**Background**

System integrators equip high-bay pallet stores for distributors and need an automated narrow-aisle forklift truck. It stores pallets unattended on most shifts. At other times an operator rides up beside the goods to pick or take over. The integrators' racks, floors and batteries already exist.

**Goals**

- Carry 1,600 kg at a 600 mm load centre.
- Handle Euro pallets, 800 x 1,200 mm, entered from the short side through 100 mm high openings.
- Serve both sides of the aisle, and floor places straight ahead at the aisle's end.
- Store from the floor up to 10,000 mm fork height; raise the operator's floor to 8,500 mm.
- Travel at 10 km/h with the cab low; lift the rated load at 0.4 m/s.

**Constraints**

- Stored pallets stand 1,710 mm apart across the aisle. Truck and carried pallet keep at least 75 mm clear on each side.
- Doorways are 5,000 mm high.
- Mass without load, battery included: at most 10,000 kg.
- Site batteries are 80 V, in DIN 43536 trays of 1,028 x 855 x 784 mm, changed from the side. Floor contacts top them up.
- A floor wire and RFID tags give the route and place.
- Forks hook on to ISO 2328 class 2.
- Safety functions reach PL d; finger gaps follow ISO 13854.
- Dry indoor hall, level floor.
- 150 trucks a year, at a works cost near €95,000 without battery.
- The maker is a heavy steel fabricator with a machine shop. Its boring mill takes weldments up to about 1 m, so chassis and masts stay as welded. There is no budget for press tools.

# The design

**What the pallet does to the truck**

The load weighs 1,600 x 9.81 = 15.7 kN. The worst case is a pallet held inside the rack with the mast fully up: it pulls the mast sideways. The second is an emergency stop with that pallet at the side.

**Reaching sideways from a 1.7 m aisle**

1. **The head turns, and the truck does not.** From load axle to tail the chassis is 2.3 m long, so it cannot turn in 1,710 mm. Telescopic forks would serve both sides, but not the places straight ahead. I put the forks on a small mast that swivels 180° and traverses 1,300 mm across the front.

2. **The traverse follows from the pallet.** At one end the carried pallet reaches 755 mm from the centre line, 100 mm short of the stored row. A traverse of 1,300 mm brings its near face to 855 mm, in line with that row.

3. **Two racks keep the side arm square.** The load centre lies 780 mm from the swivel axis, which gives 15.7 x 0.78 = 12.2 kN m. With one rack, a pair of weight rollers 156 mm apart would have to hold the arm upright, with 78 kN on each. Two racks, with pinions 552 mm apart on one shaft, see 22 kN from the load and about 24 kN with the forks. Module 5 pinions are cut in one piece with a 64 mm shaft of 42CrMo4.

4. **The swivel gets its own brake.** A full stop, at most 2.05 m/s², puts 1,600 x 2.05 x 0.78 = 2.6 kN m on it, and the forks about 0.2 more. The rotary actuator gives 1.5 kN m, so a 3.0 kN m spring-applied disc brake sits under it, and the oil held in the actuator adds its 1.5.

**Ten metres of lift under a five-metre door**

5. **Three mast stages.** With one moving stage, a lifting cab and the same fork mast, even a main mast as tall as the door reaches only about 3,650 + 3,850 + 1,780 + 85 = 9,365 mm. Two moving stages give 85 + 3,100 + 3,100 + 3,300 + 1,780 = 11,365 mm from a closed height of 4,450 mm. The last 1,780 mm is the forks' own lift, so they reach the floor and the lower beams while the cab stays down.

6. **One ram section for five rams.** All have a 55 mm rod in a 90 mm tube, and share one gland, piston and collar; this serves the cost aim. At 210 bar each gives 49 kN after friction. All five leaf chains are also one size, 195 kN, nine times the 21 kN on a mast chain.

7. **The cab lifts first without a sequence valve.** Laden, its rams need about 140 bar and the main rams about 190.

**Keeping the mast upright**

8. **Rollers take the side force.** At full reach the load stands 650 + 780 = 1,430 mm off centre: 22 kN m, or about 28 with the head's own weight. With the middle stage up, its side rollers are 629 mm apart in height, so a set carries 28 / 0.629 = 45 kN. Three track rollers share it at 15 kN each, against 28 kN dynamic rating. The S355 web under them sees 990 MPa, which isn't shown to hold: its contact fatigue has to be worked out before release, and a hardened strip added if it fails.

9. **Frames that cannot rack.** Channels of 180 x 70 mm form the stages. Zigzag flat bars brace both moving stages. The fixed mast must stay open in front, so its rear columns are closed to boxes and tied by six horseshoe frames.

10. **Shims replace machining.** The masts are too long for the boring mill. Each side-roller set and mast foot has a shim pack.

**Driving and stopping with the load up high**

11. **Axes: need against supply** (masses estimated)

| Axis | Needs | Has |
|---|---|---|
| Travel | 2.1 kN at 2 % rolling drag | 450 N m / 0.2 m = 2.25 kN |
| Steering | to be tested | 650 N m, 1,000 peak |
| Main lift | (850 + 2 x 4,180) x 9.81 = 90 kN, plus friction | 99 kN |
| Cab lift | 3,415 x 9.81 = 34 kN | 49 kN |
| Fork lift | 1,880 x 9.81 = 18 kN, plus friction | 24 kN |
| Traverse | 2,345 kg x 1 m/s² = 2.3 kN | 5 kN |
| Swivel | about 1,300 kg m² x 0.7 rad/s² = 0.9 kN m | 1.4 kN m |

12. **Braking goes by cab height.** If every wheel gripped, all brakes together would give 21.5 kN / 10.5 t = 2.05 m/s², and stop the truck from 3.3 m/s in 2.7 m plus reaction. The drive wheel should lift at about 2.5 m/s² with the cab low, but at 0.84 with it high. So fewer brakes act above 1,000 mm, and speed falls to 1.5 and then 0.7 m/s. Even with the cab low, the drive wheel would keep only 18 % of its load at 2.05 m/s², too little for its 12 kN share, and slides. The load wheels alone give 9.5 kN / 10.5 t = 0.9 m/s², and stop the truck in 6 m plus reaction. The scanners have a range of 9 m, but a pallet carried straight ahead ends 2.3 m in front of them, which leaves 6.7 m. The tail scanner's dipping beam meets the floor after 235 mm / tan 2° = 6.7 m. So both ways the controller keeps the truck to 10 km/h, which needs 4.3 m plus reaction, until a laden brake test shows less; this costs speed. Both ways, over 0.8 s is left for the reaction.

**A chassis around the battery**

13. **Cut plate, welded.** Castings of this size would need patterns that 150 trucks a year repay slowly. The main plates, of 20 to 50 mm S355, need only cutting, drilling, tapping and a fixture, and their weight helps as ballast.

14. **The drive's bores are made before welding.** The chassis does not fit the mill. A small plate is bored for both motors in one set-up, then welded into the deck.

15. **The hood is rotation-moulded HDPE.** It curves both ways, so it cannot be folded, and pressing it would need the tools we lack.

16. **The operator's cab.** A closed box under the floor takes the head's twist. The cab's back stays 25 mm from the ram parts it passes. With the pedal pressed, nothing lifts or travels unless both hands are on the controls.

17. **Lines.** Lines to the main rams, load wheels and front scanners run inside the sills. Those to the cab cross over the battery, climb the mast, go over pulleys and hang in a loop. An energy chain feeds the side arm; a slack arch crosses the swivel.

**Making**

- Frames: S355 plate cut, channels and tubes sawn, welded, painted.
- Covers: steel sheet, laser cut and folded.
- Wheel hubs: ductile iron, cast and turned.
- Rams and pulleys: turned; pulley yokes milled.
- Gears: hobbed and induction hardened.
- Hood and oil tank: rotation moulded.
- Bought: motors, gearbox, pump, valves, swivel drive, rollers, chains, forks, battery, electronics.

**Assembly and service**

1. Weld the chassis; fit ballast, axles, load wheels and drive unit.
2. Fit electronics, pump, motors and tank from the rear and from above.
3. Stand the fixed mast between the chassis cheeks; shim and bolt the feet, then fit the trunnion pins.
4. Shim the side rollers of the moving stages and cab, lower them in, then fit the roller sets in the fixed mast's head.
5. Bolt on the traverse frame with its side arm and swivel, then the fork mast with its forks.
6. Reeve and level the chains; roll in the battery; fit covers and mast stays; fill and bleed.

For service, the hood and the battery lid come off with three screws each, and then each battery door with two. Each chain has at least one anchor with 52 to 75 mm of take-up.

**Check against the brief**

- 1,600 kg at 600 mm: to be tested. The cab and fork lifts carry it by calculation. The main lift's 99 kN against 90 plus friction is too close on estimated masses; it has to be worked out again from weighed parts, and the rams enlarged if it falls short. Stability needs a tilt test, also with forks ahead. Contact strips hold a pallet 25 mm off the fork heel, so an evenly loaded one has its centre at 625 mm and would exceed the moment of forks rated at 600 mm by 4 %. The forks are therefore bought for 800 kg each at 625 mm, and the tilt test must be done with 1,600 kg there.
- Euro pallets: met; the lowered forks' tops are at 85 mm.
- Both sides and straight ahead: met in reach, with 180° of swivel and 1,300 mm of traverse. But to enter a floor place ahead the truck must drive with its cab fully down, where the lower guide blocks the front scanners. A personnel scanner on the head, or another safeguard for this approach, isn't in the model yet and is needed before release.
- Fork height: met, 11,365 mm. Operator's floor: met, 9,940 mm.
- Side clearance of 75 mm: not shown yet in travel. About 95 mm is drawn at the swivel's cable arch; steering error and the mast's lean and play at height must be worked out, and stay within the 20 mm above that limit. A pallet that turned inside the aisle would miss it, though the head traverses at the same time: its far corner swings at 1,461 mm from the swivel, which leaves 855 + 650 - 1,461 = 44 mm. So the controller lets a loaded head turn only outside the racks; a pallet that changes sides, or goes between a rack and a place straight ahead, has to leave the aisle first.
- Doorway: met, 4,450 mm.
- Travel at 10 km/h: to be tested. The drive gives 11.9 km/h with the cab up to 1,000 mm, but even at 10 km/h the load wheels alone need 2.78² / (2 x 0.9) = 4.3 m plus reaction to stop, which the stop fields cover. High travel is slow; that is the price of a light truck.
- Laden lift at 0.4 m/s: to be tested on the main lift, estimated at 0.46 m/s, where 25 kW is the limit, and on the cab lift, at 0.55 m/s. Missed on the forks' own lift, which runs at 0.3 m/s: its valves and hoses must pass a third more oil, about 29 l/min, and a thicker hose would stiffen the arch across the swivel. The bore of these lines has to be worked out, and the arch tried with it through all 180°; the model that follows doesn't have this change, which holds up its release.
- Mass: 8,900 kg estimated; to be weighed.
- Battery tray and side change: met; the bay is 869 mm long for the 855 mm tray, with 9 mm free above it. Floor charging: met for topping up; at 50 A a full 775 Ah takes over 15 hours.
- Wire, RFID and ISO 2328 forks: met, with two wire antennas, a floor reader and a carriage 406 mm high, where class 2 allows 406 to 407.
- PL d: the safety controller, brake module and personnel scanners are rated for it; the whole chain is to be validated. Finger gap: met at the cab's back; other places to be assessed.
- Mast lean: about 4 mrad in the middle stage, estimated; to be tested at full height.
- Cost: not costed; a priced parts list for 150 trucks a year has to be held against the €95,000 before release. Shared ram parts, one chain size, cut plate and moulded covers serve it.

design.py (build123d, millimetres) builds the pieces and their assembly, and ends with product, the parts list, where each made piece names the folder of its shop programs. Part 1 of 7:

FILE: design.py
"""Automated man-up turret truck for very narrow aisles: 1,600 kg, three-stage mast, 80 V.

x runs toward the load, y to the left, z up; the datum lies on the floor under the load axle.
Plates of the large weldments are drawn about that datum, as on the welding fixture.
"""

import functools
import math

from build123d import *


UP, DOWN, FRONT, REAR, LEFT, RIGHT = (0, 0, 1), (0, 0, -1), (1, 0, 0), (-1, 0, 0), (0, 1, 0), (0, -1, 0)
SIDES = ((1, LEFT), (-1, RIGHT))
ON_FLOOR = (Align.CENTER, Align.CENTER, Align.MIN)
PITCH = {3: 0.5, 4: 0.7, 5: 0.8, 6: 1.0, 8: 1.25, 10: 1.5, 12: 1.75, 16: 2.0, 20: 2.5, 24: 3.0}
TAP_DRILL = {3: 2.5, 4: 3.3, 5: 4.2, 6: 5.0, 8: 6.8, 10: 8.5, 12: 10.2, 16: 14.0, 20: 17.5, 24: 21.0}
CLEAR = {3: 3.4, 4: 4.5, 5: 5.5, 6: 6.6, 8: 9, 10: 11, 12: 13.5, 16: 17.5, 20: 22, 24: 25}
POINT = 0.5 / math.tan(math.radians(59))  # length of a drill's point, in diameters

S235, S355, DC01 = "mild steel S235", "structural steel S355", "steel DC01"
C45, CRMO, SHAFTING, WEAR, IRON = "steel C45", "alloy steel 42CrMo4", "hardened shaft steel", "wear steel 450 HB", "ductile iron"
GREY, YELLOW, DARK, WHITE = "#737476 paint", "#f9ac06 paint", "#2b2d31 paint", "#eef0f4 paint"
ZINC, BLACKENED, BLACK = "zinc steel", "blackened steel", "#1c1d20 plastic"


def at(x, y, z, way=UP):
    """A place whose z axis points that way."""
    return Location(Plane((x, y, z), x_dir={FRONT: LEFT, REAR: RIGHT}.get(way, FRONT), z_dir=way))


def pair(y, x=0, z=0):
    return [Pos(x, y, z), Pos(x, -y, z)]


def turned_over(z):
    """The left copy as drawn, and the right one turned over about x."""
    return [Pos(0, 0, z), Pos(0, 0, z) * Rot(180, 0, 0)]


def outward(y, spots):
    """Places (x, z) on both sides of the truck, pointing outward."""
    return [at(x, side * y, z, way) for side, way in SIDES for x, z in spots]


def circle(radius, count, start=0):
    return [(radius * math.cos(a), radius * math.sin(a)) for a in (math.radians(start + 360 * k / count) for k in range(count))]


def mirrored(half):
    """A plan outline from its left half."""
    return [*half, *((x, -y, *r) for x, y, *r in half[::-1])]


class Mount:
    """Where a screwed-on part sits: its places, the spots of its screws, their size and the thickness of its foot."""

    def __init__(self, places, spots, thread, foot):
        self.places, self.spots, self.thread, self.foot = places if isinstance(places, list) else [places], spots, thread, foot
        self.holes = [place * Pos(*spot) for place in self.places for spot in spots]
        self.heads = [hole * Pos(0, 0, foot) for hole in self.holes]


def two(x, y=0):
    return [(-x, -y), (x, y)]


def four(x, y):
    return [(-x, -y), (x, -y), (x, y), (-x, y)]


# ---------------------------------------------------------------- ranges and ratings
PAYLOAD, LOAD_CENTRE = 1600, 600
MAIN_STROKE, FREE_STROKE, AUX_STROKE = 3100, 1650, 890
AUX_RAISED = 570  # the forks stand this far above their lowest place
STEERING_LOCK, SWIVEL_ANGLE, GATE_ANGLE = 90, 180, 78
WHEELBASE = 1950
OIL_BAR, RELIEF_BAR = 210, 230
TRAVEL_LIFT = 300  # the truck drives with its cab this far up, so that the front scanners look out under it

# ---------------------------------------------------------------- chassis
HALF_BODY, HALF_AXLE, CLEARANCE = 605, 725, 80
SILL_T, ARM_T, CHEEK_T, BULKHEAD_T, DECK_T = 25, 50, 25, 25, 40
SILL_IN, ARM_OUT, BULKHEAD_X, DECK_Z = HALF_BODY - SILL_T, 525, -1750, 580
ARM_IN, BAY_X = ARM_OUT - ARM_T, BULKHEAD_X + BULKHEAD_T
SILL_LOW, SILL_HIGH, GUARD_X, GUARD_Z, BED_Z = 312, 410, -215, 348, 372
SILL = [(-1740, CLEARANCE), (GUARD_X, CLEARANCE), (GUARD_X, GUARD_Z), (-440, GUARD_Z), (-520, SILL_HIGH, 80), (-845, SILL_HIGH), (-925, SILL_LOW, 30), (-1776, SILL_LOW)]
WHEEL_ARM = [(BAY_X, CLEARANCE), (120, CLEARANCE, 60), (120, 300, 60), (-120, GUARD_Z), (-440, GUARD_Z), (-520, 400),
             (-824, 400, 3), (-824, 470, 8), (-856, 470, 8), (-856, BED_Z, 10), (BAY_X, BED_Z)]  # its horn stops the battery
WHEEL_ARM_WAY = (-420, 200)
MAST_BOLTS = [(-830, 140), (-730, 140), (-630, 140)]
SILL_HOLES, SILL_BOLTS = [(-1595, 135), (-590, 135)], [(-1530, 110), (-785, 110)]
GUARD_T, FAIRING_T, FAIRING_R = 12, 6, 100
GUARD_TOP = [(-430, ARM_OUT), (-135, ARM_OUT), (-135, HALF_AXLE, 20), (-330, HALF_AXLE, 120), (-430, HALF_BODY)]
GUARD_SOLE = [(-380, ARM_OUT), (-203, ARM_OUT), (-203, HALF_AXLE, 10), (-340, HALF_AXLE, 30), (-380, HALF_BODY)]
AXLE_BEAM = dict(type="box", w=160, h=120, wall=10, r=20)
AXLE_BEAM_X = -210
PAN_T, PAN_END, BALLAST_T = 20, -880, 150
BALLAST = [(-1700, -465, 20), (-900, -465, 20), (-900, 465, 20), (-1700, 465, 20)]
BALLAST_BOLTS = Mount(at(-1300, 0, CLEARANCE + PAN_T), four(130, 380), 20, BALLAST_T)
CHEEK_OUT, TRUNNION = 597, (-870, 1545)
CHEEK = [(-845, SILL_HIGH), (-677, SILL_HIGH), (-705, 990, 4000), (-768, TRUNNION[1]), (-948, TRUNNION[1]), (-971, 1310), (-971, 1215, 30), (-845, 1205, 5)]
TRUNNION_HOLE, CAP_SEAT_Z = 62.5, 1590
TRUNNION_CAP = [CHEEK[4], CHEEK[3], (-773, CAP_SEAT_Z), (-802, CAP_SEAT_Z), (-810, 1620, 20), (-910, 1620, 20), (-918, CAP_SEAT_Z), (-943, CAP_SEAT_Z)]
TRUNNION_CAP_SCREWS = Mount(pair(CHEEK_OUT - CHEEK_T / 2, -860, TRUNNION[1]), two(70), 12, CAP_SEAT_Z - TRUNNION[1])
TIE_BAR, TIE_Z = (37, 20), 1291
ROOF_Z, SHOULDER_R = 1420, 120
BULKHEAD = [(-SILL_IN, CLEARANCE), (-230, CLEARANCE), (-230, 475, 30), (230, 475, 30), (230, CLEARANCE), (SILL_IN, CLEARANCE),
            (SILL_IN, 1340), (483, ROOF_Z - 2), (-483, ROOF_Z - 2), (-SILL_IN, 1340)]
DUCT_Y, DUCT_Z, CROSSING_Z = 545, 190, 1290  # cable ways through the bulkhead
DECK = mirrored([(BULKHEAD_X, CHEEK_OUT), (-2130, CHEEK_OUT), (-2240, 490)])
DECK_WAYS = [(-1800, 190), (-1800, -190), (-2190, 230)]
CORNER_T, CORNER_R, TAIL_HALF, CORNER_TOP, KNEE_Z = 8, 112, 372, 1295, 700
CORNER_PLAN = [(-1740, HALF_BODY - CORNER_T / 2), (-2252, HALF_BODY - CORNER_T / 2), (-2280, TAIL_HALF)]
CORNER_SIDE = [(-1744, CLEARANCE), (-1780, SILL_LOW), (-1793, 518, 1500), (-1794, 860, 3000), (-1764, CORNER_TOP), (-1986, CORNER_TOP, 25), (-2116, KNEE_Z, 8),
               (-2400, KNEE_Z), (-2400, CLEARANCE), (-2005, CLEARANCE), (-2005, 165, 10), (-1903, 165, 10), (-1903, CLEARANCE)]
CORNER_HOLES = [(x, z) for x in (-2035, -1875) for z in (105, 160)]
CORNER_LEAN = math.degrees(math.atan2(CORNER_PLAN[1][0] - CORNER_PLAN[2][0], CORNER_PLAN[1][1] - TAIL_HALF))
SLOT_Y, SLOT_Z, SLOT_END_ANGLE = 180, (205, 265), 25  # the tail scanner looks out through door, post and left corner
TAIL_WINDOW = (260, 300), (320, 360)  # shows that scanner's lamps
SUPPORT_AT, SUPPORT_T = (-2150, 540), 40
SUPPORT = [(-2030, CHEEK_OUT), (-2145, CHEEK_OUT), (-2200, 550), (-2200, 480, 15), (-2030, 480, 15)]
TAIL_X, TAIL_POST_Y, TAIL_POST_T, TAIL_DOOR_T, TONGUE_Z = -2279, 340, 40, 6, 450
TAIL_POST = [(TAIL_X, CLEARANCE), (-2165, CLEARANCE), (-2165, 360), (-2200, 380), (-2200, DECK_Z - DECK_T), (-2240, DECK_Z - DECK_T), (-2240, TONGUE_Z - 5), (TAIL_X, TONGUE_Z - 5),
             (TAIL_X, SLOT_Z[1]), (-2225, SLOT_Z[1], 10), (-2225, SLOT_Z[0], 10), (TAIL_X, SLOT_Z[0])]
TAIL_DOOR_SCREWS = Mount(at(TAIL_X, 0, 300, REAR), four(TAIL_POST_Y, 115), 8, TAIL_DOOR_T)
TAIL_PLATE_SCREWS = Mount(at(TAIL_X, 0, 115, REAR), two(TAIL_POST_Y), 8, TAIL_DOOR_T)
TAIL_PLATE = [(-368, 150), (-368, 85), (-270, 85), (-220, 45), (-10, 45), (0, 68, 1), (10, 45), (220, 45), (270, 85), (368, 85), (368, 150)]
STAY_Y, STAY_FOOT, STAY_HEAD, LUG_T = 400, (-1897, 1505), (-1195, 4100), 25
STAY_LUG = [(BULKHEAD_X, 1080), (BULKHEAD_X, 1385), (-1786, 1405), (-1805, 1480, 40), (-1865, 1480), (-1875, 1538, 14), (-1935, 1538, 28), (-1941, 1380, 100), (-1790, 1080)]

# ---------------------------------------------------------------- covers and battery
HOOD_FRONT, HOOD_TAIL, HOOD_APEX_Z, HOOD_CROWN_R, HOOD_BOW_R, HOOD_CORNER_R = -1762, -2300, 560, 1750, 4000, 130
HOOD_DEPTH, HOOD_WALL, HOOD_RIM_R = 26, 4, 11  # double wall
HOOD_CUT = [(-1600, CORNER_TOP + 3), (-1988, CORNER_TOP + 3, 27), (-2130, 650)]
HOOD_SLOT, HOOD_WASHER_T, HOOD_SLEEVE, HOOD_HOLE, HOOD_PAD_T = (40, -1957), 4, (14, 30), 16, 5  # the sleeve leaves 4 for the rubber pad under the washer
HOOD_SCREWS = Mount(at(-1805, 0, ROOF_Z - HOOD_DEPTH), two(0, 250), 8, HOOD_DEPTH)
HOOD_TONGUE = (HOOD_TAIL + HOOD_DEPTH + 0.2, 40)  # on the deck: its end and width
HOOD_FIXINGS = [*HOOD_SCREWS.holes, at(HOOD_TONGUE[0], 0, HOOD_APEX_Z, REAR)]  # two in the roof and one at the foot
LID_T, LID_REAR, LID_NOTCH, LID_FRONT, LID_NOTCH_ANGLE, LID_SLANT = 2, -1757, -1140, -990, 28, 45
LID_SCREWS = Mount(at(BULKHEAD_X + BULKHEAD_T / 2, 0, ROOF_Z - LID_T), [(0, -300), (0, 0), (0, 300)], 8, LID_T)
DOOR_T, DOOR_TOP, DOOR_FLANGE = 3, 1286, (-1715, -985)
DOOR = [(-1760, DOOR_TOP), (-1790, 860, 3000), (-1788, 518), (-1293, 462, 9000), (-840, 425, 20), (-836, 823, 4000), (-877, DOOR_TOP, 25),
        (DOOR_FLANGE[1], DOOR_TOP), (DOOR_FLANGE[1], 1320), (DOOR_FLANGE[0], 1320), (DOOR_FLANGE[0], DOOR_TOP)]
SKIRT_SLITS, SLIT_H = ((-1765, -1665), (-1635, -1450), (-1330, -1150), (-1120, -960)), 8  # the battery's air leaves here
SKIRT = [(-1788, 545), (-1776, SILL_LOW + 5), (-927, SILL_LOW + 5, 30), (-849, SILL_HIGH + 3), (-849, 452)]
DOOR_HOOKS, DOOR_HOOK_DEPTH = (-1650, -1135), 20  # they reach behind the sill
DOOR_SCREWS = Mount(pair(CHEEK_OUT - TIE_BAR[0] / 2, -1350, TIE_Z), two(300), 8, DOOR_T)
BATTERY, BATTERY_X, BED_H = (855, 1028, 784), -1287, 40  # DIN 43536 tray, 80 V 775 Ah
BEDS = Mount([at(BATTERY_X + x, 0, BED_Z) for x in (-300, 300)], two(0, ARM_OUT - ARM_T / 2), 10, 5)
LOCK_T, LOCK_Z, LOCK_REACH = 12, 345, 125
LOCKS = Mount([Pos(BATTERY_X, 0, LOCK_Z) * Rot(0, 0, a) * at(0, -ARM_OUT, 0, RIGHT) for a in (0, 180)], two(60), 12, LOCK_T)

# ---------------------------------------------------------------- wheels and drive
LOAD_WHEEL_D, LOAD_WHEEL_W, DRIVE_WHEEL_D, DRIVE_WHEEL_W, HUB_D = 380, 192, 400, 160, 310
LOAD_WHEELS = outward(HALF_AXLE - LOAD_WHEEL_W, [(0, LOAD_WHEEL_D / 2)])
HUB_BORE = [(49, 62), (49, 72), (54.98, 72), (54.98, 152), (56.4, 152), (56.4, 154.7), (54.98, 154.7), (54.98, 183), (56, 184)]  # seat 110 P7, groove for snap ring SB 110
HUB_WEB = [(80, 184), (86, 125, 8), (126, 125, 8), (130, 192)], [(128, 0), (124, 90, 8), (86, 90, 8), (82, 62)]
HUB_RIM = [(154, 192), (HUB_D / 2, 191), (HUB_D / 2, 31), (154, 30), (150, 30), (150, 0)]
NECK_D, STUB_FLANGE_T, AXLE_SHIM_T = 80, 20, 2  # the neck bears in a boss that is welded through the wheel arm, H8 / f7
BOSS_HOLE, BOSS_LIP = 150, 5
AXLE_BOSS = [(43, 0), (82, 0), (82, BOSS_LIP), (74.25, BOSS_LIP), (74.25, BOSS_LIP + ARM_T - 4), (70, BOSS_LIP + ARM_T - 0.5), (41, BOSS_LIP + ARM_T - 0.5), (NECK_D / 2, BOSS_LIP + ARM_T - 1.5), (NECK_D / 2, 3)]
STUB = [(0, 0), (74, 0), (75, 1), (75, STUB_FLANGE_T), (39.98, STUB_FLANGE_T, 4), (39.98, 156), (39, 157), (30, 157, 1.5), (30, 235), (29, 236),
        (26, 236), (26, 240), (27.5, 240), (27.5, 252), (26, 253.5), (0, 253.5)]
STUB_INSET = STUB_FLANGE_T + AXLE_SHIM_T + BOSS_LIP
STUBS = outward(ARM_IN - STUB_INSET, [(0, LOAD_WHEEL_D / 2)])
BRAKE_R = 96
STUB_BOLTS, BRAKE_BOLTS, BRAKE_DOGS = circle(60, 6), circle(BRAKE_R, 4, 45), circle(68, 6, 30)
CAPS = Mount([wheel * Pos(0, 0, 184) for wheel in LOAD_WHEELS], circle(68, 6), 8, 5)
DRIVE = Pos(-WHEELBASE, 0, 0)  # the drive unit and all that stands on the deck
MODULE, RING_TEETH, PINION_TEETH, BACKLASH = 4, 96, 20, 0.2
HELICAL_RATIO, BEVEL_RATIO, LAY_Y = 3.25, 6.15, -120
RING_Z, RING_W, SLEW_H = 470, 35, 35
SLEW_BORE, TRACTION_SEAT, STEERER_SEAT, SPIGOT_PLAY = 210, 160, 95, 0.05  # centring fits of the drive train, H8 / f7
RING = [(SLEW_BORE / 2, 0), (195, 0), (196, 1), (196, RING_W - 1), (195, RING_W), (SLEW_BORE / 2, RING_W)]
PINION_W, PINION_L, PINION_PIN, SHAFT_D = 40, 65, 53, 30
PINION = [(15.5, 0), (43, 0), (44, 1), (44, PINION_W - 1), (43, PINION_W), (28, PINION_W), (28, PINION_L - 1), (27, PINION_L), (15.5, PINION_L), (15.02, PINION_L - 0.5), (15.02, 0.5)]
RING_BOLTS, SLEW_BOLTS, SLEW_DOWELS, WHEEL_BOLTS = circle(125, 6), circle(170, 6, 30), two(170), circle(55, 5, 90)
STEER_ANGLE = 120
DRIVE_PLATE, WELD_GAP = [(200, -60, 20), (200, 60, 20), (-20, 280, 20), (-200, 280, 20), (-200, -50, 20), (-90, -200, 20), (60, -200, 20)], 0.5  # bored in one set-up, and welded into the deck
CLAMP_HOLES = circle(120, 3)  # they hold it on the mill
STEER_AT = DRIVE * Pos(*circle(MODULE * (RING_TEETH + PINION_TEETH) / 2, 1, STEER_ANGLE)[0])
TRACTION = Mount(DRIVE * Pos(0, 0, DECK_Z), circle(128, 4, 45), 12, 20)
STEERER = Mount(STEER_AT * Pos(0, 0, DECK_Z), circle(64, 4, 75), 8, 12)
MOTOR_H, BRAKE_H = 340, 70
PARKING = Mount(DRIVE * Pos(0, 0, DECK_Z + MOTOR_H), circle(85, 3), 8, BRAKE_H - 10)
PUMP = Mount(at(-2010, -390, DECK_Z), circle(150, 4, 45), 12, 20)
MAIN_VALVES = Mount(at(-2170, -150, DECK_Z), two(0, 90), 8, 12)
TANK, TANK_AT, TANK_R, TANK_WALL = (325, 296, 690), at(-2045, 429, DECK_Z), 30, 5  # 47 litres, of which the five rams take 25
TANK_LEAN, TANK_CHAMFER, TANK_HOLE, BUSH_BORE = 10, 85, 50, 44  # its back follows the hood
TANK_INLET, TANK_OUTLET, BUSH_T = Pos(70, 50, TANK[2]), at(-30, 5, 0, DOWN), 3
SUCTION_D, STRAINER_SIZE = 40, (120, 170)  # the pump's 85 l/min flow at 1.1 m/s in this bore, with 225 of oil over the flush outlet at full lift
STRAINER = Mount(TANK_AT * TANK_OUTLET * Pos(0, 0, DECK_T), two(75), 8, 10)
STRAINER_TAIL = Rot(0, 0, 125) * at(STRAINER_SIZE[0] / 2 + 25, 0, 125, FRONT)
STRAP = Mount(TANK_AT * Pos(0, -85, 0), two(TANK[0] / 2 + 20), 8, 2)


def on_bulkhead(spots, w, h, turn=0):
    """An electronic unit w wide and h high on the bulkhead, at each (y, z)."""
    return Mount([at(BULKHEAD_X, y, z, REAR) * Rot(0, 0, turn) for y, z in spots], four(w / 2 - 10, h / 2 - 10) if h > 200 else two(w / 2 - 10), 6, 6)


INVERTER, SMALL_UNIT, CHARGER, CONTACTOR, FUSE_BLOCK = (300, 350, 90), (190, 140, 60), (130, 240, 80), (100, 90, 90), (220, 70, 50)
INVERTERS, CHARGERS = on_bulkhead([(400, 800), (-400, 800)], *INVERTER[:2], 180), on_bulkhead([(495, 1130)], *CHARGER[:2])
STEERING_INVERTER, CONTROLLER = on_bulkhead([(270, 1080)], *SMALL_UNIT[:2]), on_bulkhead([(-270, 1080)], *SMALL_UNIT[:2])
SAFETY_UNIT, CONVERTER = on_bulkhead([(270, 1270)], *SMALL_UNIT[:2]), on_bulkhead([(-270, 1270)], *SMALL_UNIT[:2])
FLAT_UNIT = (*SMALL_UNIT[:2], 45)
COMPUTER, BRAKE_MODULE = on_bulkhead([(0, 850)], *SMALL_UNIT[:2]), on_bulkhead([(0, 690)], *FLAT_UNIT[:2])
CONTACTORS, FUSES = on_bulkhead([(110, 1140), (0, 1140)], *CONTACTOR[:2]), on_bulkhead([(0, 965)], *FUSE_BLOCK[:2], 180)
SOCKET_SIZE = (170, 90, 60)
BATTERY_SOCKET = Mount(at(BAY_X, -245, 1250, FRONT), two(75), 6, 6)
FAN = Mount(at(BULKHEAD_X, -480, 1270, REAR), two(52, 52), 5, 38)  # draws air up past the motors and blows it out over the battery
CABLE_GRIP = Mount(at(-1870, STAY_Y - LUG_T / 2, 1365, RIGHT), [(0, 0)], 6, 2)
BOARD, BOARD_T, BOARD_SPOTS, SPACER_H = (100, 80), 1.6, four(45, 35), 10
BUS_PLUG, VALVE_PLUG, SENSOR_PLUG = (-44, 18), (18, 33), (31, -27)
SCANNER_SPOTS = two(0, 70)
SCANNER_PLATE, SCANNER_DIP = (80, 170, 10), 2  # the tail scanner dips, so that it finds a lying person 1 to 7 m away
TAIL_SCANNER = Mount(Pos(-2180, TAIL_POST_Y - (TAIL_POST_T + SCANNER_PLATE[0]) / 2, 270) * Rot(0, -SCANNER_DIP, 0) * at(0, 0, 0, REAR), SCANNER_SPOTS, 6, 6)
SCANNER_ARM, SCANNER_ARM_L, SCANNER_Y, SCANNER_ARM_X = dict(type="box", w=60, h=60, wall=5, r=10), 245, 160, AXLE_BEAM_X + AXLE_BEAM["w"] / 2
FRONT_SCANNERS = Mount([at(SCANNER_ARM_X + SCANNER_ARM_L + SCANNER_PLATE[2], y, 180, FRONT) for y in (SCANNER_Y, -SCANNER_Y)], SCANNER_SPOTS, 6, 6)  # ahead of the wheel arms
FRONT_ANTENNA = Mount(Pos(AXLE_BEAM_X, 0, CLEARANCE) * Rot(180, 0, 90), two(140), 6, 6)
REAR_ANTENNA = Mount(at(TAIL_X, 0, 90, FRONT), two(140), 6, 6)
RFID, COLLECTOR = (Mount(at(x, y, CLEARANCE, DOWN), two(90), 6, 6) for x, y in ((-1100, 0), (-1580, 300)))
STOP_SPOTS, STOP_WAY = two(35), 11
TAIL_STOPS = Mount([Pos(CORNER_PLAN[2][0], side * TAIL_HALF, 640) * Rot(0, 0, -side * CORNER_LEAN) * at(-CORNER_T / 2, side * 64, 0, REAR) for side in (1, -1)], STOP_SPOTS, 4, 4)

# ---------------------------------------------------------------- mast
RAIL = dict(type="channel", w=180, h=70, wall=22)
OUTER, MIDDLE, INNER = (-730, 520), (-680, 445), (-630, 370)  # middle of each stage's rail in x, and its web's outer face in y
OUTER_Z, MIDDLE_Z, INNER_Z = (SILL_HIGH, 4355), (150, 4360), (150, 4450)
CARRIER_Y, CARRIER_T = 295, 30
MIDDLE_ROLLERS, INNER_ROLLERS, CAB_ROLLERS = (480, 1110), (330, 1150), (325, 1075)  # heights
ROLLER_D, ROLLER_Z, CLIP_T, STUB_HOLE = 135.6, (7, 44), 2, 25
ROLLER_STUB = [(0, -10), (11.6, -10), (12.4, -9.2), (12.4, 0), (36, 0), (36, ROLLER_Z[0]), (29.98, ROLLER_Z[0]), (29.98, ROLLER_Z[1]), (28.5, ROLLER_Z[1]),
               (28.5, 46.2), (29.98, 46.2), (29.98, 48.2), (29.2, 49), (0, 49)]  # with a groove for circlip DIN 471 60
# Sets of three side rollers take the 28 kN m of a rated load that is reached into the rack: 45 kN at most on a set, and 990 MPa on the web.
# The middle stage's upper sets sit in the head of the fixed mast, so that their base is the whole overlap of the two. Each set is shimmed to its rail
SIDE_ROLLER, SIDE_PIN, SIDE_REACH, SIDE_SHIM_T = (20, 47, 25), (20, 100), 52.8, 3  # NUTR 20; a pack of 0 to 6 takes up the weldments' widths and the wear
SIDE_BRACKET, SIDE_SLOT, SIDE_PITCH, SIDE_SCREWS, SIDE_SINK = ((-50, 50), (-20, 50), 45), (25.2, 25), 30, [(-25, 37), (25, 37)], (18, 11)  # about the rollers' axis
SIDE_AXIS = SIDE_REACH - SIDE_SHIM_T - SIDE_ROLLER[1] / 2
OUTER_TRACK, MIDDLE_TRACK = -716, -666  # in x, where two webs face each other
HEAD_SIDE, MIDDLE_SIDES, INNER_SIDES, CAB_SIDES = [(4305, 1)], [(576, 1)], [(200, 1), (1050, -1)], [(205, 1), (980, -1)]  # heights, and 1 where the screws lie above
FOOT_SHIM_T, FOOT_T, FOOT = 2, 25, [(-855, 100, 20), (-595, 100, 20), (-595, 180), (-640, SILL_HIGH), (-820, SILL_HIGH), (-855, 180)]
COLUMN_T, COLUMN_R, COLUMN_Z, BACK_X, BACK_T, BACK_HALF = 6, 12, (1330, 4315), -1120, 10, 410
COLUMN = [(-780, OUTER[1] + 3), (-965, OUTER[1] + 3), (BACK_X + 3, 430), (BACK_X + 3, 360)]
# Linings close both columns to boxes, and six horseshoe frames tie the boxes and rails across the back, the lowest behind the trunnions
HOOP_T, HOOP_PITCH, HOOP_X, HOOP_WAY_X, HOOP_WAYS, HOOP_WAY_D = 20, 550, -950, -1035, (-275, -60, 170, 275), 40
HOOPS_Z = [TRUNNION[1] + k * HOOP_PITCH for k in range(6)]
OUTER_BACK, LINING_Y = OUTER[0] - RAIL["w"] / 2, 365
LINING = [(OUTER_BACK, 456), (-880, 456), (-965, LINING_Y), (BACK_X + COLUMN_T, LINING_Y)]
HOOP = mirrored([(HOOP_X, 362, 30), (-872, 450, 30), (OUTER_BACK, 450), (OUTER_BACK, 600), (BACK_X, 600)])
BACK_WINDOWS, WINDOW_W = [(1800, 2030), (2200, 2540), (2710, 2830), (3300, 3640), (3775, 3885)], 500
HEAD_T, HEAD_Z = 10, (3950, 4320)
HEAD = mirrored([(-650, OUTER[1] + 11), (-972, OUTER[1] + 11), (BACK_X - 15, 436)])
HEAD_FLANGE_T = 12
HEAD_FLANGE = [*mirrored([(-640, OUTER[1]), (-640, 550, 15), (-980, 550, 60), (-1185, 425, 60)]), *mirrored([(OUTER_BACK, -OUTER[1]), (OUTER_BACK, -449), (-960, -449, 40), (-1060, -380, 40)])]
HEAD_WINDOW, LIFTING_EYE = (-765, 4225), (-702, 4100)
HEAD_LUG = [(BACK_X - 20, 4050), (BACK_X - 20, 4250), (-1228, 4130, 25), (-1228, 4068, 25)]
SHELF_Z, SHELF_T, GUSSET_Y, GUSSET_T = 3935, 30, 312, 15
CHAIN_W, CHAIN_D = 56, 18  # leaf chain ISO 4347 LH 1288, 195 kN: nine times the 21 kN on a mast chain, ten times the 19 kN on the forks' chain
CHAIN_R, SHEAVE_X, CHAIN_Y, HOSE_Y, HOSE_D, HOSE_PITCH = 75, -850, 250, 90, 16, 22
CROWN_T, MIDDLE_TIE_T, MIDDLE_TIES, INNER_TIE, INNER_TIES = 40, 80, (200, 2140, 4080), (30, 150), (225, 2285, 4345)
# Zigzag braces between the ties take the 28 kN m of a rated load that is reached into the rack
BRACE, BRACES, INNER_BRACE, MIDDLE_BRACE = (50, 15), 6, (730, 19), (870, 16)  # section, how many to a bay, and each stage's span and slope
BRACE_BLOCK, BRACE_BLOCK_Y = (40, 60, 130), 410  # they hold the middle stage's braces clear of the chains
INNER_BACK, MIDDLE_BACK = INNER[0] - RAIL["w"] / 2, MIDDLE[0] - RAIL["w"] / 2
MAIN_RAM, FREE_RAM = (-585, 515, 920), (-490, 430, 600)
CROWN = [*mirrored([(-590, 375), (-590, 470), (-545, 490, 15), (-545, 550, 25), (-960, 520, 150), (-1040, 300, 150)]), (-755, -375), (-755, 375)]
MIDDLE_TIE = [*mirrored([(-770, 375), (-770, 445), (-850, 445, 25)]), (-810, -375, 15), (-810, 375, 15)]
RAM_SEAT_T, AUX_SEAT_T, FREE_RING_T, FREE_RING_Z, RING_HOLE = 60, 30, 40, 1825, 92.5
FREE_RING_H = 2 * FREE_RING_T  # two plates, welded together all round and ribbed above and below: 70 MPa beside the ram under the 17 kN of a cab chain
MAIN_RING_T, MAIN_RINGS, HEAD_RINGS, RING_TAIL_X = 10, (3572, 3608), (4012, 4048), -690
SEAT_GUSSET = [(310, 0), (310, -300), (385, -300), (460, -20), (460, 0)]  # along the inner rail's front flange, under a free-lift ram
RAM_RIB, SEAT_RIB_Y, RING_RIB_X = [(0, 0), (0, -250), (15, -250), (75, -15), (75, 0)], 384, -568
LUG_Z, LUG_SIZE, ANCHOR_H, CHAIN_SENSOR = 280, 50, 130, (36, 15)  # chain lugs
# An anchor's shoulder stands this far off its lug: less the upper nut, 75 of take-up, or 52 at a slack sensor. That is 3 % of each chain or more
TAKE_UP, ANCHOR_STUD, CUSHION = 85, 200, (30, 10, 9)  # the cushion's diameter, and its free and fitted height
TRUNNION_FLOOR, TRUNNION_SEAT = 30, 29  # the pin is drawn onto the floor of its boss; boss and flange stand clear of the cheek
TRUNNION_BOSS = [(10, 0), (45, 0), (45, 41), (44, 42), (30.6, 42), (30.1, 41.5), (30.1, TRUNNION_FLOOR), (10, TRUNNION_FLOOR)]
TRUNNION_PIN = [(11, 0), (29, 0), (30, 1), (30, 43), (44, 43), (44, 49), (42, 51), (16.5, 51), (16.5, TRUNNION_SEAT), (11, TRUNNION_SEAT)]
DOUBLER, DOUBLER_T = [(-955, 1440, 10), (-800, 1440, 10), (-800, 1740, 10), (-880, 1740, 20), (-955, 1650, 20)], 8
MAST_STOPS = Mount([at(BACK_X - BACK_T, y, 1660, REAR) for y in (285, -285)], STOP_SPOTS, 4, 4)

# ---------------------------------------------------------------- rams and pulleys, inside
RAM_TUBE = dict(type="tube", d=90, wall=10)  # cylinder tube EN 10305-1, sold honed to 70 H8
ROD_D, ROD_LEAD, RAM_BASE_H, PISTON_H, COLLAR_H, GLAND_H, GLAND_SEAT = 55, (0.45, 4), 40, 40, 60, 50, 30  # the rod's ground lead-in ends inside the bore of the seals' lips
RAM_SPARE, COLLAR_SOCKET, BLEED_Z, PILOT = 16, 10, 17, (25, 8)  # a tube is longer than its stroke by the first two; the piston centres in the rod
RAM_FLOOR = 46  # the floor is recessed, so that oil gets under the lowered piston
PORT_D, PORT_DEPTH, PORT_GROOVE = 20, 14, (4, 7.3)  # the valve's land and O-ring seal in this bore, H8 / f7
RAM_BASE = [(PORT_D / 2 + 0.8, 0), (44, 0), (45, 1), (45, RAM_BASE_H), (34.8, RAM_BASE_H), (34.8, 45), (33.8, RAM_FLOOR), (29.5, RAM_FLOOR), (29.5, 44),
            (8, 44), (8, PORT_DEPTH), (PORT_D / 2, PORT_DEPTH), (PORT_D / 2, 2)]
PISTON = [(8.75, 18), (13, 18), (13, 0), (33.9, 0), (34.85, 1), (34.85, PISTON_H - 0.5), (34.35, PISTON_H), (12.47, PISTON_H), (12.47, 45.5), (11.97, 46), (8.75, 46)]
COLLAR = [(45.15, 0), (49, 0), (50, 1), (50, COLLAR_H), (41, COLLAR_H), (40.5, COLLAR_H - 1), (40.5, 55), (40, 55), (40, 30), (41, 30), (41, 24),
          (35.5, 24), (35.5, COLLAR_SOCKET), (45.15, COLLAR_SOCKET)]
BLEEDER = at(50, 0, BLEED_Z, FRONT)
SEAL_D, SEAL_Z, WIPER_Z = 65, (26, 34), 45  # the oil presses the seal against the land between seal and wiper
GLAND = [(SEAL_D / 2, 0), (38.5, 0), (40, 1.5), (40, 26.4), (38.5, 26.4), (38.5, 30), (49, 30), (50, 31), (50, 49), (49, GLAND_H), (33, GLAND_H), (SEAL_D / 2, 49.5),
         (SEAL_D / 2, WIPER_Z), (27.75, WIPER_Z), (27.75, SEAL_Z[1]), (SEAL_D / 2, SEAL_Z[1])]
GLAND_THREAD = (80, 2)
YOKE_W, YOKE_GAP, YOKE_T, YOKE_FLOOR, YOKE_EYE, YOKE_H, PIN_D = 100, 70, 80, 24, 115, 145, 25
YOKE_PAD_Z, YOKE_RELIEF, YOKE_SCREWS, SHEAVE_Z = 92, 2, four(22, 22), 60  # the foot and the pads round the eyes are milled
PULLEY_W, TREAD_R = 68, CHAIN_R - CHAIN_D / 2
PULLEY = [(32, 0), (77, 0), (78, 1), (78, 4), (TREAD_R, 4), (TREAD_R, PULLEY_W - 4), (78, PULLEY_W - 4), (78, PULLEY_W - 1), (77, PULLEY_W),
          (36.5, PULLEY_W), (35.97, PULLEY_W - 0.5), (35.97, 3), (32, 3)]  # seat 72 P7
PIN = [(0, -4), (15, -4), (16, -3), (16, 0), (12.48, 0), *((r, YOKE_W + z) for r, z in ((12.48, 0.2), (11.95, 0.2), (11.95, 1.5), (12.48, 1.5), (12.48, 3), (11.5, 4), (0, 4)))]
STAY_TUBE, STAY_START, STAY_END, FORK_EYE = dict(type="tube", d=50, wall=5), 350, 150, 100
STAY_PLUG = [(12, -40), (18.8, -40), (19.8, -39), (19.8, 0), (25, 0), (25, 16), (21, 20), (12, 20)]
STAY_LENGTH, STAY_LEAN = math.dist(STAY_FOOT, STAY_HEAD), math.degrees(math.atan2(STAY_HEAD[0] - STAY_FOOT[0], STAY_HEAD[1] - STAY_FOOT[1]))
STAYS = [Pos(STAY_FOOT[0], y, STAY_FOOT[1]) * Rot(0, STAY_LEAN, 0) for y in (STAY_Y, -STAY_Y)]
COWL_HALF, COWL_T, WING_T, WING_Z = 170, 3, 6, 430
COWL = [(-2150, 1940), (-2020, 1985), (-1880, 1975), (-1810, 1770), (-1900, 1720)]
COWL_SIDE, COWL_WAY, COWL_HOLES = [*COWL, (-2085, 1725)], (-1875, 1845), [(-2070, 1760), (-1865, 1765)]
WINGS = [Pos(STAY_FOOT[0], 0, STAY_FOOT[1]) * Rot(0, STAY_LEAN, 0) * Pos(0, 0, WING_Z) * Rot(a, 0, 0) for a in (0, 180)]
SADDLES = [(STAY_Y + y, z) for z in (-45, 45) for y in (-45, 45)]
COWL_LEAN = math.degrees(math.atan2(COWL[3][0] - COWL[2][0], COWL[2][1] - COWL[3][1]))
COWL_SCANNER = Mount(Pos(COWL[3][0], 0, COWL[3][1]) * Rot(0, -COWL_LEAN, 0) * at(-COWL_T / 2, 0, 110, REAR), SCANNER_SPOTS, 6, 6)
BOOM_Y, BOOM_Z, BOOM_END, BOOM_T = -130, 2900, -1480, 6
NAV_BOLTS = Mount(at(BACK_X - BACK_T, BOOM_Y, BOOM_Z + 55, REAR), two(45), 10, BOOM_T)
NAVIGATOR = Mount(at(-1390, BOOM_Y, BOOM_Z), two(0, 65), 6, 6)
BEACON = Mount(at(-1300, BOOM_Y, BOOM_Z - BOOM_T, DOWN), two(0, 50), 6, 6)
WLAN = Mount(at(-1250, BOOM_Y, BOOM_Z), two(0, 25), 6, 6)
MAST_ENCODER, WIRE_OUTLET = Mount(at(BACK_X, HOOP_WAYS[2], 1700, FRONT), two(65), 5, 6), at(0, 70, 93, LEFT)

# ---------------------------------------------------------------- cab
FINGER_GAP = 25  # ISO 13854, between the cab's back and all that it passes on the free-lift rams
FLOOR_Z, FLOOR_T, WALL_T, CAB_REAR, CAB_FRONT, SIDE_T = 440, 10, 5, FREE_RAM[0] + YOKE_W / 2 - PIN[0][1] + FINGER_GAP, 226, 15
CAB_HALF, WAIST_Z, GUARD_TOP_Z, ROOF_T = HALF_AXLE - SIDE_T, 1490, 2600, 6
BELLY_Z, BELLY_T, BOX_X, BOX_END_T, BOX_WAY_Z = 220, 8, (CAB_REAR, 60), 12, 335  # a closed box under the floor takes the load's twist
BOX_WAYS, CLAMP_H = ((-HOSE_Y, 60), (0, 90), (HOSE_Y, 60)), 70  # hoses and cable hang in a loop between two pairs of clamps
MAST_CLAMPS = Mount([at(INNER_BACK, y, INNER_TIES[-1], FRONT) for y in (HOSE_Y, -HOSE_Y)], two(30), 6, CLAMP_H + 16)
CAB_CLAMPS = Mount([at(CAB_REAR, y, BOX_WAY_Z - CHAIN_R - 15, REAR) for y in (HOSE_Y, -HOSE_Y)], MAST_CLAMPS.spots, 6, MAST_CLAMPS.foot)
CARRIER = [(-700, 180, 20), (-520, 180, 60), (-460, BELLY_Z, 60), (CAB_FRONT, BELLY_Z), (CAB_FRONT, FLOOR_Z - FLOOR_T), (CAB_REAR, FLOOR_Z - FLOOR_T), (CAB_REAR, 1150), (-700, 1150, 20)]
CARRIER_TIES, CAB_LUG_Z = (400, 900), 480
KNEE = [(100, FLOOR_Z), (CAB_FRONT - WALL_T, FLOOR_Z), (CAB_FRONT - WALL_T, 700), (200, 700, 10), (100, 465, 10)]
CAB_ENCODER, WIRE_LUG_Z = Mount(at(CAB_REAR, 0, 600, REAR) * Rot(0, 0, 180), MAST_ENCODER.spots, 5, 6), 205
GATE_POST = [(-455, 420, 8), (-300, 420, 8), (-300, 1500, 8), (-455, 1500, 8)]
WINDOW_CHEEK = [(183, 420, 6), (248, 420), (248, 780, 200), (323, 963, 300), (412, 1475, 8), (346, 1475, 8), (207, 1010, 500), (183, 800, 800)]
WINDOW_FOOT, WINDOW_LEAN, WINDOW_H = (312, 945), 10, 530
WINDOW = Pos(WINDOW_FOOT[0], 0, WINDOW_FOOT[1]) * Rot(0, WINDOW_LEAN, 0)
WINDOW_SPOTS = [(y, z) for y in (-620, -210, 210, 620) for z in (45, WINDOW_H - 30)]
GLASS_T, GLASS_HOLE, BUSH_FLANGE = 6, 14, 1.5  # a pane floats 2 mm each way on its bushes
WINDOW_SCREWS = Mount(WINDOW * at(WALL_T / 2, 0, 0, FRONT), WINDOW_SPOTS, 5, GLASS_T + BUSH_FLANGE)
TOP_RAIL, POST, PEDESTAL = dict(type="box", w=40, h=60, wall=5, r=10), dict(type="box", w=60, h=60, wall=5, r=10), dict(type="box", w=60, h=120, wall=4, r=8)
POST_AT, POST_HOLES, RIM_T = (CAB_REAR + WALL_T + 30, 410), (1740, 1830), 6
RIM = mirrored([(CAB_REAR + WALL_T, 443), (250, 443), (350, 343)])
RIM_SIDE = [(-440, 2465), (-375, 2465), (225, 2510), (400, 2510), (400, GUARD_TOP_Z), (-440, GUARD_TOP_Z)]
SIDE_LAMPS = Mount(outward(RIM[0][1] + RIM_T / 2, [(-222, 2497)]), two(58), 4, 4)
SHIELD = Mount(at(CAB_REAR + WALL_T, -150, 1965, FRONT), four(190, 500), 5, GLASS_T + BUSH_FLANGE)
MIRROR_ARMS = Mount([Pos(215, 0, GUARD_TOP_Z) * Rot(0, 0, a) for a in (0, 180)], [(-30, 395), (30, 395)], 6, 6)
ROOF_FAN, MIRROR = Mount(at(-170, 0, GUARD_TOP_Z - ROOF_T, DOWN), two(0, 75), 6, 6), Mount(at(-190, 345, GUARD_TOP_Z - ROOF_T, DOWN), [(-50, -15), (-50, 15)], 6, 6)
WORK_LAMPS = Mount([at(215, y, GUARD_TOP_Z - ROOF_T, DOWN) for y in (355, -355)], two(70), 6, 6)
SEAT = Mount(at(CAB_REAR + WALL_T, -80, 1080, FRONT), four(170, 240), 8, 6)
PEDAL = Mount(at(20, 150, FLOOR_Z), two(0, 80), 6, 6)
PEDESTAL_X, CONSOLE_LEAN, CONSOLE_T, CONSOLE_HALF = 180, 25, 4, 380
CONSOLE_AT = (140, 1200)
CONSOLE = Pos(CONSOLE_AT[0], 0, CONSOLE_AT[1]) * Rot(0, -CONSOLE_LEAN, 0)
PEDESTAL_TOP = CONSOLE_AT[1] + (PEDESTAL_X - CONSOLE_AT[0]) * math.tan(math.radians(CONSOLE_LEAN)) - CONSOLE_T / math.cos(math.radians(CONSOLE_LEAN))
DISPLAY, TILLER, STOP_BUTTON, KEYPAD, LEVER = (Mount(CONSOLE * Pos(0, y, 0), spots, 4, 4) for y, spots in ((0, two(0, 105)), (205, two(75)), (330, STOP_SPOTS), (-175, two(65)), (-300, two(60))))
FLOOR_WAYS, CONSOLE_WAY = [(CAB_REAR + 30, 200), (110, 0)], (-45, 30)
GATE_X, GATE_PIVOTS, GATE_T, GATE_CRANK, GATE_PLAY = -378, (535, 1000, 1465), 15, (39, -39), 0.5
PIVOT_HOLE, PIVOT_WASHER_T, EYE_HOLE, EYE_WASHER_T = 16.2, 2.5, 12.2, 2
SPRING_X, SPRING_Z = -385, (462, 860)  # eyes of the gas spring that holds the open gate up
GATE_SWITCHES = Mount(pair(CAB_HALF - 20, 130, FLOOR_Z), two(32), 5, 6)
LOW_BAR = [(-20, -54, 15), (590, -54, 3), (590, 0, 10), (60, 16), (-20, 16, 15)]
MID_BAR = [(-20, -54, 15), (100, -54), (470, -50), (510, -20, 10), (510, 4, 8), (60, 4), (30, 20), (-20, 20, 15)]
TOP_BAR = [(-20, -60, 15), (610, -60, 40), (640, -32, 20), (732, -32, 3), (732, -4, 8), (670, 0), (670, 22, 8), (-20, 25, 15)]  # its nose reaches behind the window's cheek
GATE_RESTS = [(200, GATE_PIVOTS[0] + LOW_BAR[0][1] - 8), (345, GATE_PIVOTS[2] + TOP_BAR[3][1] - 8)]  # the shut low and top bars lie on these screw heads

# ---------------------------------------------------------------- traverse frame and side arm
FRAME_X, FRAME_T, FRAME_Z, END_T = 256, 20, (195, 690), 12
TRAVERSE = 1300  # the carried pallet passes those in the rack with 100 on each side
RACK_HALF = TRAVERSE / 2 + 100
FRAME_HALF = RACK_HALF - END_T
UPRIGHT_Y, UPRIGHT_W, UPRIGHT_Z, FRAME_BOLTS = 280, 130, (200, 700), [(y, z) for y in (-40, 40) for z in (240, 655)]
BEAM, BEAMS_Z = dict(type="box", w=120, h=110, wall=8, r=20), (250, 550)
GUIDE_X, GUIDE_T, LOWER_GUIDE, UPPER_GUIDE = 340, 25, (75, 195), (605, 740)
RIB_T, RIB_H, RIBS_Y = 15, 55, range(-540, 541, 180)
RACK_X, RACK_T, RACK_H, RACKS_Z, RACK_SCREWS = GUIDE_X + GUIDE_T, 35, 60, (160, 708), [-630 + 180 * k for k in range(8)]
STRIP_T, STRIP_H, STRIPS_Z = 30, 45, (100, 645)
RACK_MODULE, TRAVERSE_TEETH = 5, 17  # the load's overhang puts 24 kN on each rack
PITCH_X = RACK_X + RACK_T - RACK_MODULE
END_PLATE = [(250, 105, 8), (362, 105), (362, 197), (420, 215, 10), (420, 300, 10), (390, 312), (390, 488), (420, 500, 10), (420, 590, 10), (362, 615), (362, 730, 8), (342, 730), (340, 705, 8), (278, 705, 8), (276, 730), (250, 730, 8)]
END_HOLE, CHANNEL_Z, FRAME_WAY = (270, 700), 400, ((-20, 80), (308, 380))
LOOP_X, LOOP_Y, LOOP_R, LOOP_SIZE, LOOP_END = 311, 10, 75, (60, 30), (62, 50, 56)  # the energy chain in the channel: its middle, where its bend begins, and its end brackets
LOOP_Z, TAB_T = BEAMS_Z[0] + BEAM["h"] / 2 + 1 + LOOP_SIZE[1] / 2, 6
ARM_Y, ARM_HALF, ARM_SIDE_T, ARM_PLATE_T, ARM_Z = TRAVERSE / 2, 80, 20, 30, (70, 745)
FIXED_END = Mount(at(LOOP_X, LOOP_Y + LOOP_END[1] / 2, BEAMS_Z[0] + BEAM["h"] / 2), two(0, 14), 6, LOOP_END[2])
MOVING_END = Mount(at(LOOP_X, ARM_Y + LOOP_Y + LOOP_END[1] / 2, LOOP_Z + 2 * LOOP_R + LOOP_SIZE[1] / 2 - LOOP_END[2]), FIXED_END.spots, 6, LOOP_END[2])
SHAFT_X, SHAFT_Z, JOURNAL_D, TOP_JOURNAL_D = PITCH_X + RACK_MODULE * TRAVERSE_TEETH / 2, (42, 830), 45.02, 55.02  # journals 45 and 55 m6
CORE_D, SHOULDER_D, SHAFT_FILLET, ROLLING_D, TIP_D = 64, 55, 4, 84.9, RACK_MODULE * (TRAVERSE_TEETH + 2)
SHOULDERS_Z, ROLLING_Z, GEARS_Z = (68, 745, 777), ((78, 110), (630, 662)), ((140, 190), (692, 742))
SPLINE_TEETH, SPLINE_MODULE, SPLINE_Z, RUN_OUT_D = 20, 2, (800, SHAFT_Z[1]), 34  # it slides in the hollow shaft of the motor; the hob runs out in the neck
SPLINE_D = SPLINE_MODULE * (SPLINE_TEETH + 2)
NECK_X = 925

ARM_SIDE = [(446, ARM_Z[0]), (635, ARM_Z[0]), (NECK_X, 156), (NECK_X, 312), (815, 312, 40), (645, 485, 40), (645, ARM_Z[1]), (425, ARM_Z[1]), (425, 470), (345, 470, 10), (345, 330, 10), (425, 330),
            (425, 141), (446, 141, 3)]
ARM_WRAP, ARM_WRAP_T = [(632, ARM_Z[1]), (632, 478), (809, 299), (NECK_X, 299)], 8
ARM_BELLY = [(560, ARM_Z[0] + 4), (632, ARM_Z[0] + 4), (NECK_X - 2, 168)]
EAR_HALF, ROLLER_Y = 108, 78  # ears on both plates spread the rollers
ARM_SOLE, ARM_TOP = (mirrored([(272, EAR_HALF, 20), (x, EAR_HALF, 15), (x + 25, ARM_HALF, 15), (645, ARM_HALF)]) for x in (445, 325))
# The lower bearing is pressed in from below (N7) and locates the shaft; the upper floats 3 each way in its seat (H7). Both seats are bored after welding
BEARING, SEAT_D, SEAT_THROUGH, TOP_BEARING, TOP_SEAT_D, TOP_RACE_R, END_FLOAT = (45, 85, 28), 84.98, 76, (55, 100, 31), 100, 42, 3
COVER_D, COVER_T, COVER_RECESS = 118, 8, 2  # the recess clears the inner ring
COVER_SCREWS = Mount(at(SHAFT_X, 0, ARM_Z[0] - ARM_PLATE_T, DOWN), four(36, 36), 6, COVER_T)
KR47, KR62, KR85 = (47, 25.5, 20, 40.5), (62, 30.5, 24, 49.5), (85, 37, 30, 63)  # track rollers: diameter, height, stud and its length
ECCENTRIC, KEEPER_ECCENTRIC, KEEPER_POCKET = (28, 22), (24, 18), (44, 12)  # diameters and lengths; an eccentric sets its roller 1 mm in or out
ROLLER_BLOCK_T, ROLLER_BLOCK_HALF = 40, 30
# Four keeper rollers grip the lower guide and its strip from both sides, 156 apart: the 4.4 kN m of a traverse that is stopped put 28 kN on one at most
KEEPER_ROLLERS, BACK_ROLLERS = ([(GUIDE_X - roller[0] / 2 - 0.1, y) for y in (-ROLLER_Y, ROLLER_Y)] for roller in (KR47, KR62))
FRONT_ROLLERS = [(RACK_X + STRIP_T + KR47[0] / 2 + 0.1, y) for y in (-ROLLER_Y, ROLLER_Y)]
LIFT_STOP = (GUIDE_X + 12, 0)  # a set screw, set 0.5 under the lower guide and locked by a nut, keeps the arm down when the forks are set on a beam
TOP_PLATE_Z = ARM_Z[1] + ARM_PLATE_T
UPSTAND, UPSTAND_T, DRAINS = [(340, 0), (590, 0), (590, 45, 10), (365, 45, 20), (340, 20)], 15, [(375, 0), (520, 0)]
WEIGHT_ROLLER = at(331, ARM_Y, UPPER_GUIDE[1] + KR85[0] / 2, FRONT)
TRAVERSER, ROTOR_Z = Mount(at(SHAFT_X, ARM_Y, TOP_PLATE_Z), four(46, 46), 10, 15), (15, 100)
VALVES_X, STAND_H, STAND_T, UNION_H = 570, 110, 15, 30  # the valve block stands high enough for a spanner on the five unions under it
HEAD_VALVES, HEAD_VALVES_H = Mount(at(VALVES_X, ARM_Y, TOP_PLATE_Z + STAND_H), two(58), 8, 12), 190
UNIONS = [(22, 26, 24), (-22, 26, 24), (22, -26, 17), (-22, -26, 17), (0, 0, 19)]  # supply, return, both sides of the swivel, lift: place and size across flats
ARM_WAY, NECK_WAY_Z, WRAP_WAY, WRAP_WAY_D = (92, 110), 235, (842, 0), 36  # hose ways
WRAP_LINES = [(5, 0, 12), (-7, 6, 6), (-1, 11, 4), (-6, -7, 6)]  # in the boom's grommet: lift hose, camera, slack sensor and swivel sensor
CAP_T, CAP_FRONT = 2, 650
CAP_SIDE = [(290, 802), (345, 802), (372, ARM_Z[1] + 3), (CAP_FRONT, ARM_Z[1] + 3), (CAP_FRONT, 1287), (505, 1287), (505, 1128), (365, 1128), (365, 850), (290, 850)]
CAP_SCREWS = [(437, 760), (476, 760), (515, 797), (573, 797)]
NECK_T, NECK_Z, NECK_BOLTS = 25, (90, 375), [(y, z) for y in (-45, 45) for z in (120, 345)]
NECK_DOWELS, DOWEL = [at(NECK_X, 0, z, FRONT) for _, z in NECK_BOLTS[:2]], (25, 50)  # they take the 13 kN m of a load at the side
SWIVEL_SENSOR = Mount(at(860, ARM_Y - 42, 303), two(25), 6, 6)
BAY_BOARD, HEAD_BOARD = at(BULKHEAD_X, -490, 1080, REAR), HEAD_VALVES.places[0] * Pos(0, 0, HEAD_VALVES_H)

# ---------------------------------------------------------------- swivel, auxiliary mast and forks, about the swivel axis
SWIVEL_X = 1110
SWIVEL = Pos(SWIVEL_X, ARM_Y, 0)
DRUM_D, DRUM_Z, SOLE_Z, SOLE_T, SOLE_PILOT = 170, (145, 373), 400, 30, 50
# The drum's lowest 70 are a brake. It holds 3,000 N m, and the oil 1,500 more, against the 2,600 that a full stop asks with a rated load at the side
SWIVEL_BRAKE, BRAKE_SPIGOT, SPLINE = Mount(at(0, 0, DRUM_Z[0], DOWN), circle(72, 8, 22.5), 12, 57), (120, 4), (52, 60, 10, 45)  # spline ISO 14, 8 x 52 x 60: key width and length
SWIVEL_BRAKE_H = 70
SOLE_BOLTS = [*four(50, 42), *((x, y) for x in (-24, 24) for y in (-52, 62))]
AUX_RAIL, AUX_GAP, AUX_Z = dict(type="channel", w=130, h=55, wall=22), 85, (SOLE_Z + SOLE_T, 2620)  # 20 of overrun above rollers and chain
AUX_RAM_Z, AUX_TIE_Z, AUX_STAY_Z = 480, 1300, 1405
AUX_STAY = [(-AUX_GAP, -40), (-40, -55), (40, -55), (AUX_GAP, -40), (AUX_GAP, 40), (40, 55), (-40, 55), (-AUX_GAP, 40)]
BRIDGE_T, BRIDGE_Z = 8, 505  # carries the clamp of the loop that crosses the swivel, and goes on after the screws of the sole
BRIDGE, BRIDGE_Y = Mount(at(0, AUX_RAIL["w"] / 2, 480, LEFT), two(AUX_GAP + AUX_RAIL["wall"] / 2), 6, BRIDGE_T), AUX_RAIL["w"] / 2 + BRIDGE_T
LOOP_CLAMP, CLAMP_LINES, CLAMP_RISE = Mount(at(0, BRIDGE_Y, BRIDGE_Z, LEFT), two(27), 6, 24), [(0, 12), (-12, 6), (11, 4)], 13  # place and diameter of each line
AUX_TOP = Mount(at(0, 0, AUX_Z[1]), four(AUX_GAP + AUX_RAIL["wall"] / 2, 35), 10, 12)
CARRIAGE_W, CARRIAGE_H, CARRIAGE_T, CARRIAGE_Y, CARRIAGE_Z = 864, 406, 30, -100, 905  # ISO 2328 class 2, whose height is 407 +0 / -1
LIP_T, LIP_H, LIP_ANGLE, NOTCH_W, NOTCH_PITCH, REMOVAL_SLOT = 16, 13, 20, 16, 75, (125, 28)  # ISO 2328 class 2
LIP_RUN, LIP_L = (CARRIAGE_T - LIP_T) / math.tan(math.radians(LIP_ANGLE)), 710  # the ends, which stop the forks, are welded on after the lips are milled
LIP_Y, LIP_FLANK, CARRIAGE_TOP = CARRIAGE_Y - CARRIAGE_T + LIP_T, LIP_H * math.tan(math.radians(LIP_ANGLE)), CARRIAGE_Z + CARRIAGE_H
CARRIAGE_ROLLERS = [(0.4, 1042.5), (-0.4, 1347.5)]  # each lies on the flange that the load presses it to
CARRIAGE_CHEEK_X, CARRIAGE_CHEEK_T, CARRIAGE_LUG_Z = AUX_GAP + AUX_RAIL["wall"] + KR85[1] + 0.2, 40, 1155
CARRIAGE_CHEEK = [(CARRIAGE_Y, 995), (50, 995, 40), (50, 1395, 40), (-50, 1395, 30), (-80, 1270, 8), (CARRIAGE_Y, 1270)]
FORK, FORK_X, FORK_Z, PAD_SCREWS = (1200, 120, 50), 225, 655, (930, 1060)
HEEL_Y = CARRIAGE_Y - CARRIAGE_T - FORK[2]
HOOK_H = 50
FORK_LOCKS = [at(x, LIP_Y - LIP_T / 2, CARRIAGE_TOP + HOOK_H) for x in (-FORK_X, FORK_X)]
TAPE, TAPE_Y, TAPE_Z = (1.5, 8), -60, (580, 2460)  # the forks' height is read off this tape
READ_HEAD = Mount(at(AUX_GAP - TAPE[0] - 16, CARRIAGE_Y, 1200, LEFT), two(0, 40), 5, 6)  # 1 mm off the tape
FEELER_T, PAD_T, PAD_SINK = 5, 20, 15  # the screws' heads lie 5 under the strip's face, and the camera 24 behind it
FEELER = [(-108, 1410, 4), (-108, 760), (-90, 725), (-90, 660, 4), (90, 660, 4), (90, 725), (108, 760), (108, 1410, 4)]
VISOR_T, VISOR_W, VISOR_D, VISOR_Z, VISOR_SCREWS = 4, 110, 45, (637, 1275), (960, 1200)
VISOR_Y = CARRIAGE_Y - CARRIAGE_T - VISOR_D
CAMERA, CAMERA_CASE = Mount(at(0, VISOR_Y, 835, RIGHT), two(0, 55), 4, 4), (58, 90, 22)
VISOR_SLOTS = [((x - 7, x + 7), (665, 745)) for x in (-20, 20)]
FORK_SCANNER = Mount(at(0, VISOR_Y + VISOR_T, 705, LEFT), two(38), 4, 4)


# ================================================================ sketches and features


def register(function, name, entry):
    piece = functools.cache(function)
    piece.name, piece.entry = name or function.__name__[5:].replace("_", " ").capitalize(), entry
    return piece


def made(material, finish, **more):
    return lambda function: register(function, None, {"folder": function.__name__[5:], "material": material, "finish": finish, **more})


def bought(article, finish, grams, material="steel", **more):
    return lambda function: register(function, None, {"bought": article, "finish": finish, "material": material, "grams": grams, **more})


def thread(place, d, length, male=False, pitch=None):
    """A thread that starts at the place and runs against its z axis."""
    return {"male": male, "d": d, "pitch": pitch or PITCH[d], "from": list(place.position), "to": list((place * Pos(0, 0, -length)).position)}


def outline(points, plane=Plane.XY):
    """A polygon; a third number rounds that corner."""
    with BuildSketch(plane) as sketch:
        with BuildLine():
            Polyline([p[:2] for p in points], close=True)
        make_face()
        for x, y, radius in [p for p in points if len(p) > 2]:
            fillet(sketch.vertices().sort_by_distance((x, y, 0))[0], radius)
    return Sketch([f if f.normal_at().dot(plane.z_dir) > 0 else -f for f in sketch.sketch.faces()])


def rectangle(u, v, radius=None):
    """The corners of a rectangle over the two spans."""
    return [(a, b, radius) if radius else (a, b) for a, b in ((u[0], v[0]), (u[1], v[0]), (u[1], v[1]), (u[0], v[1]))]
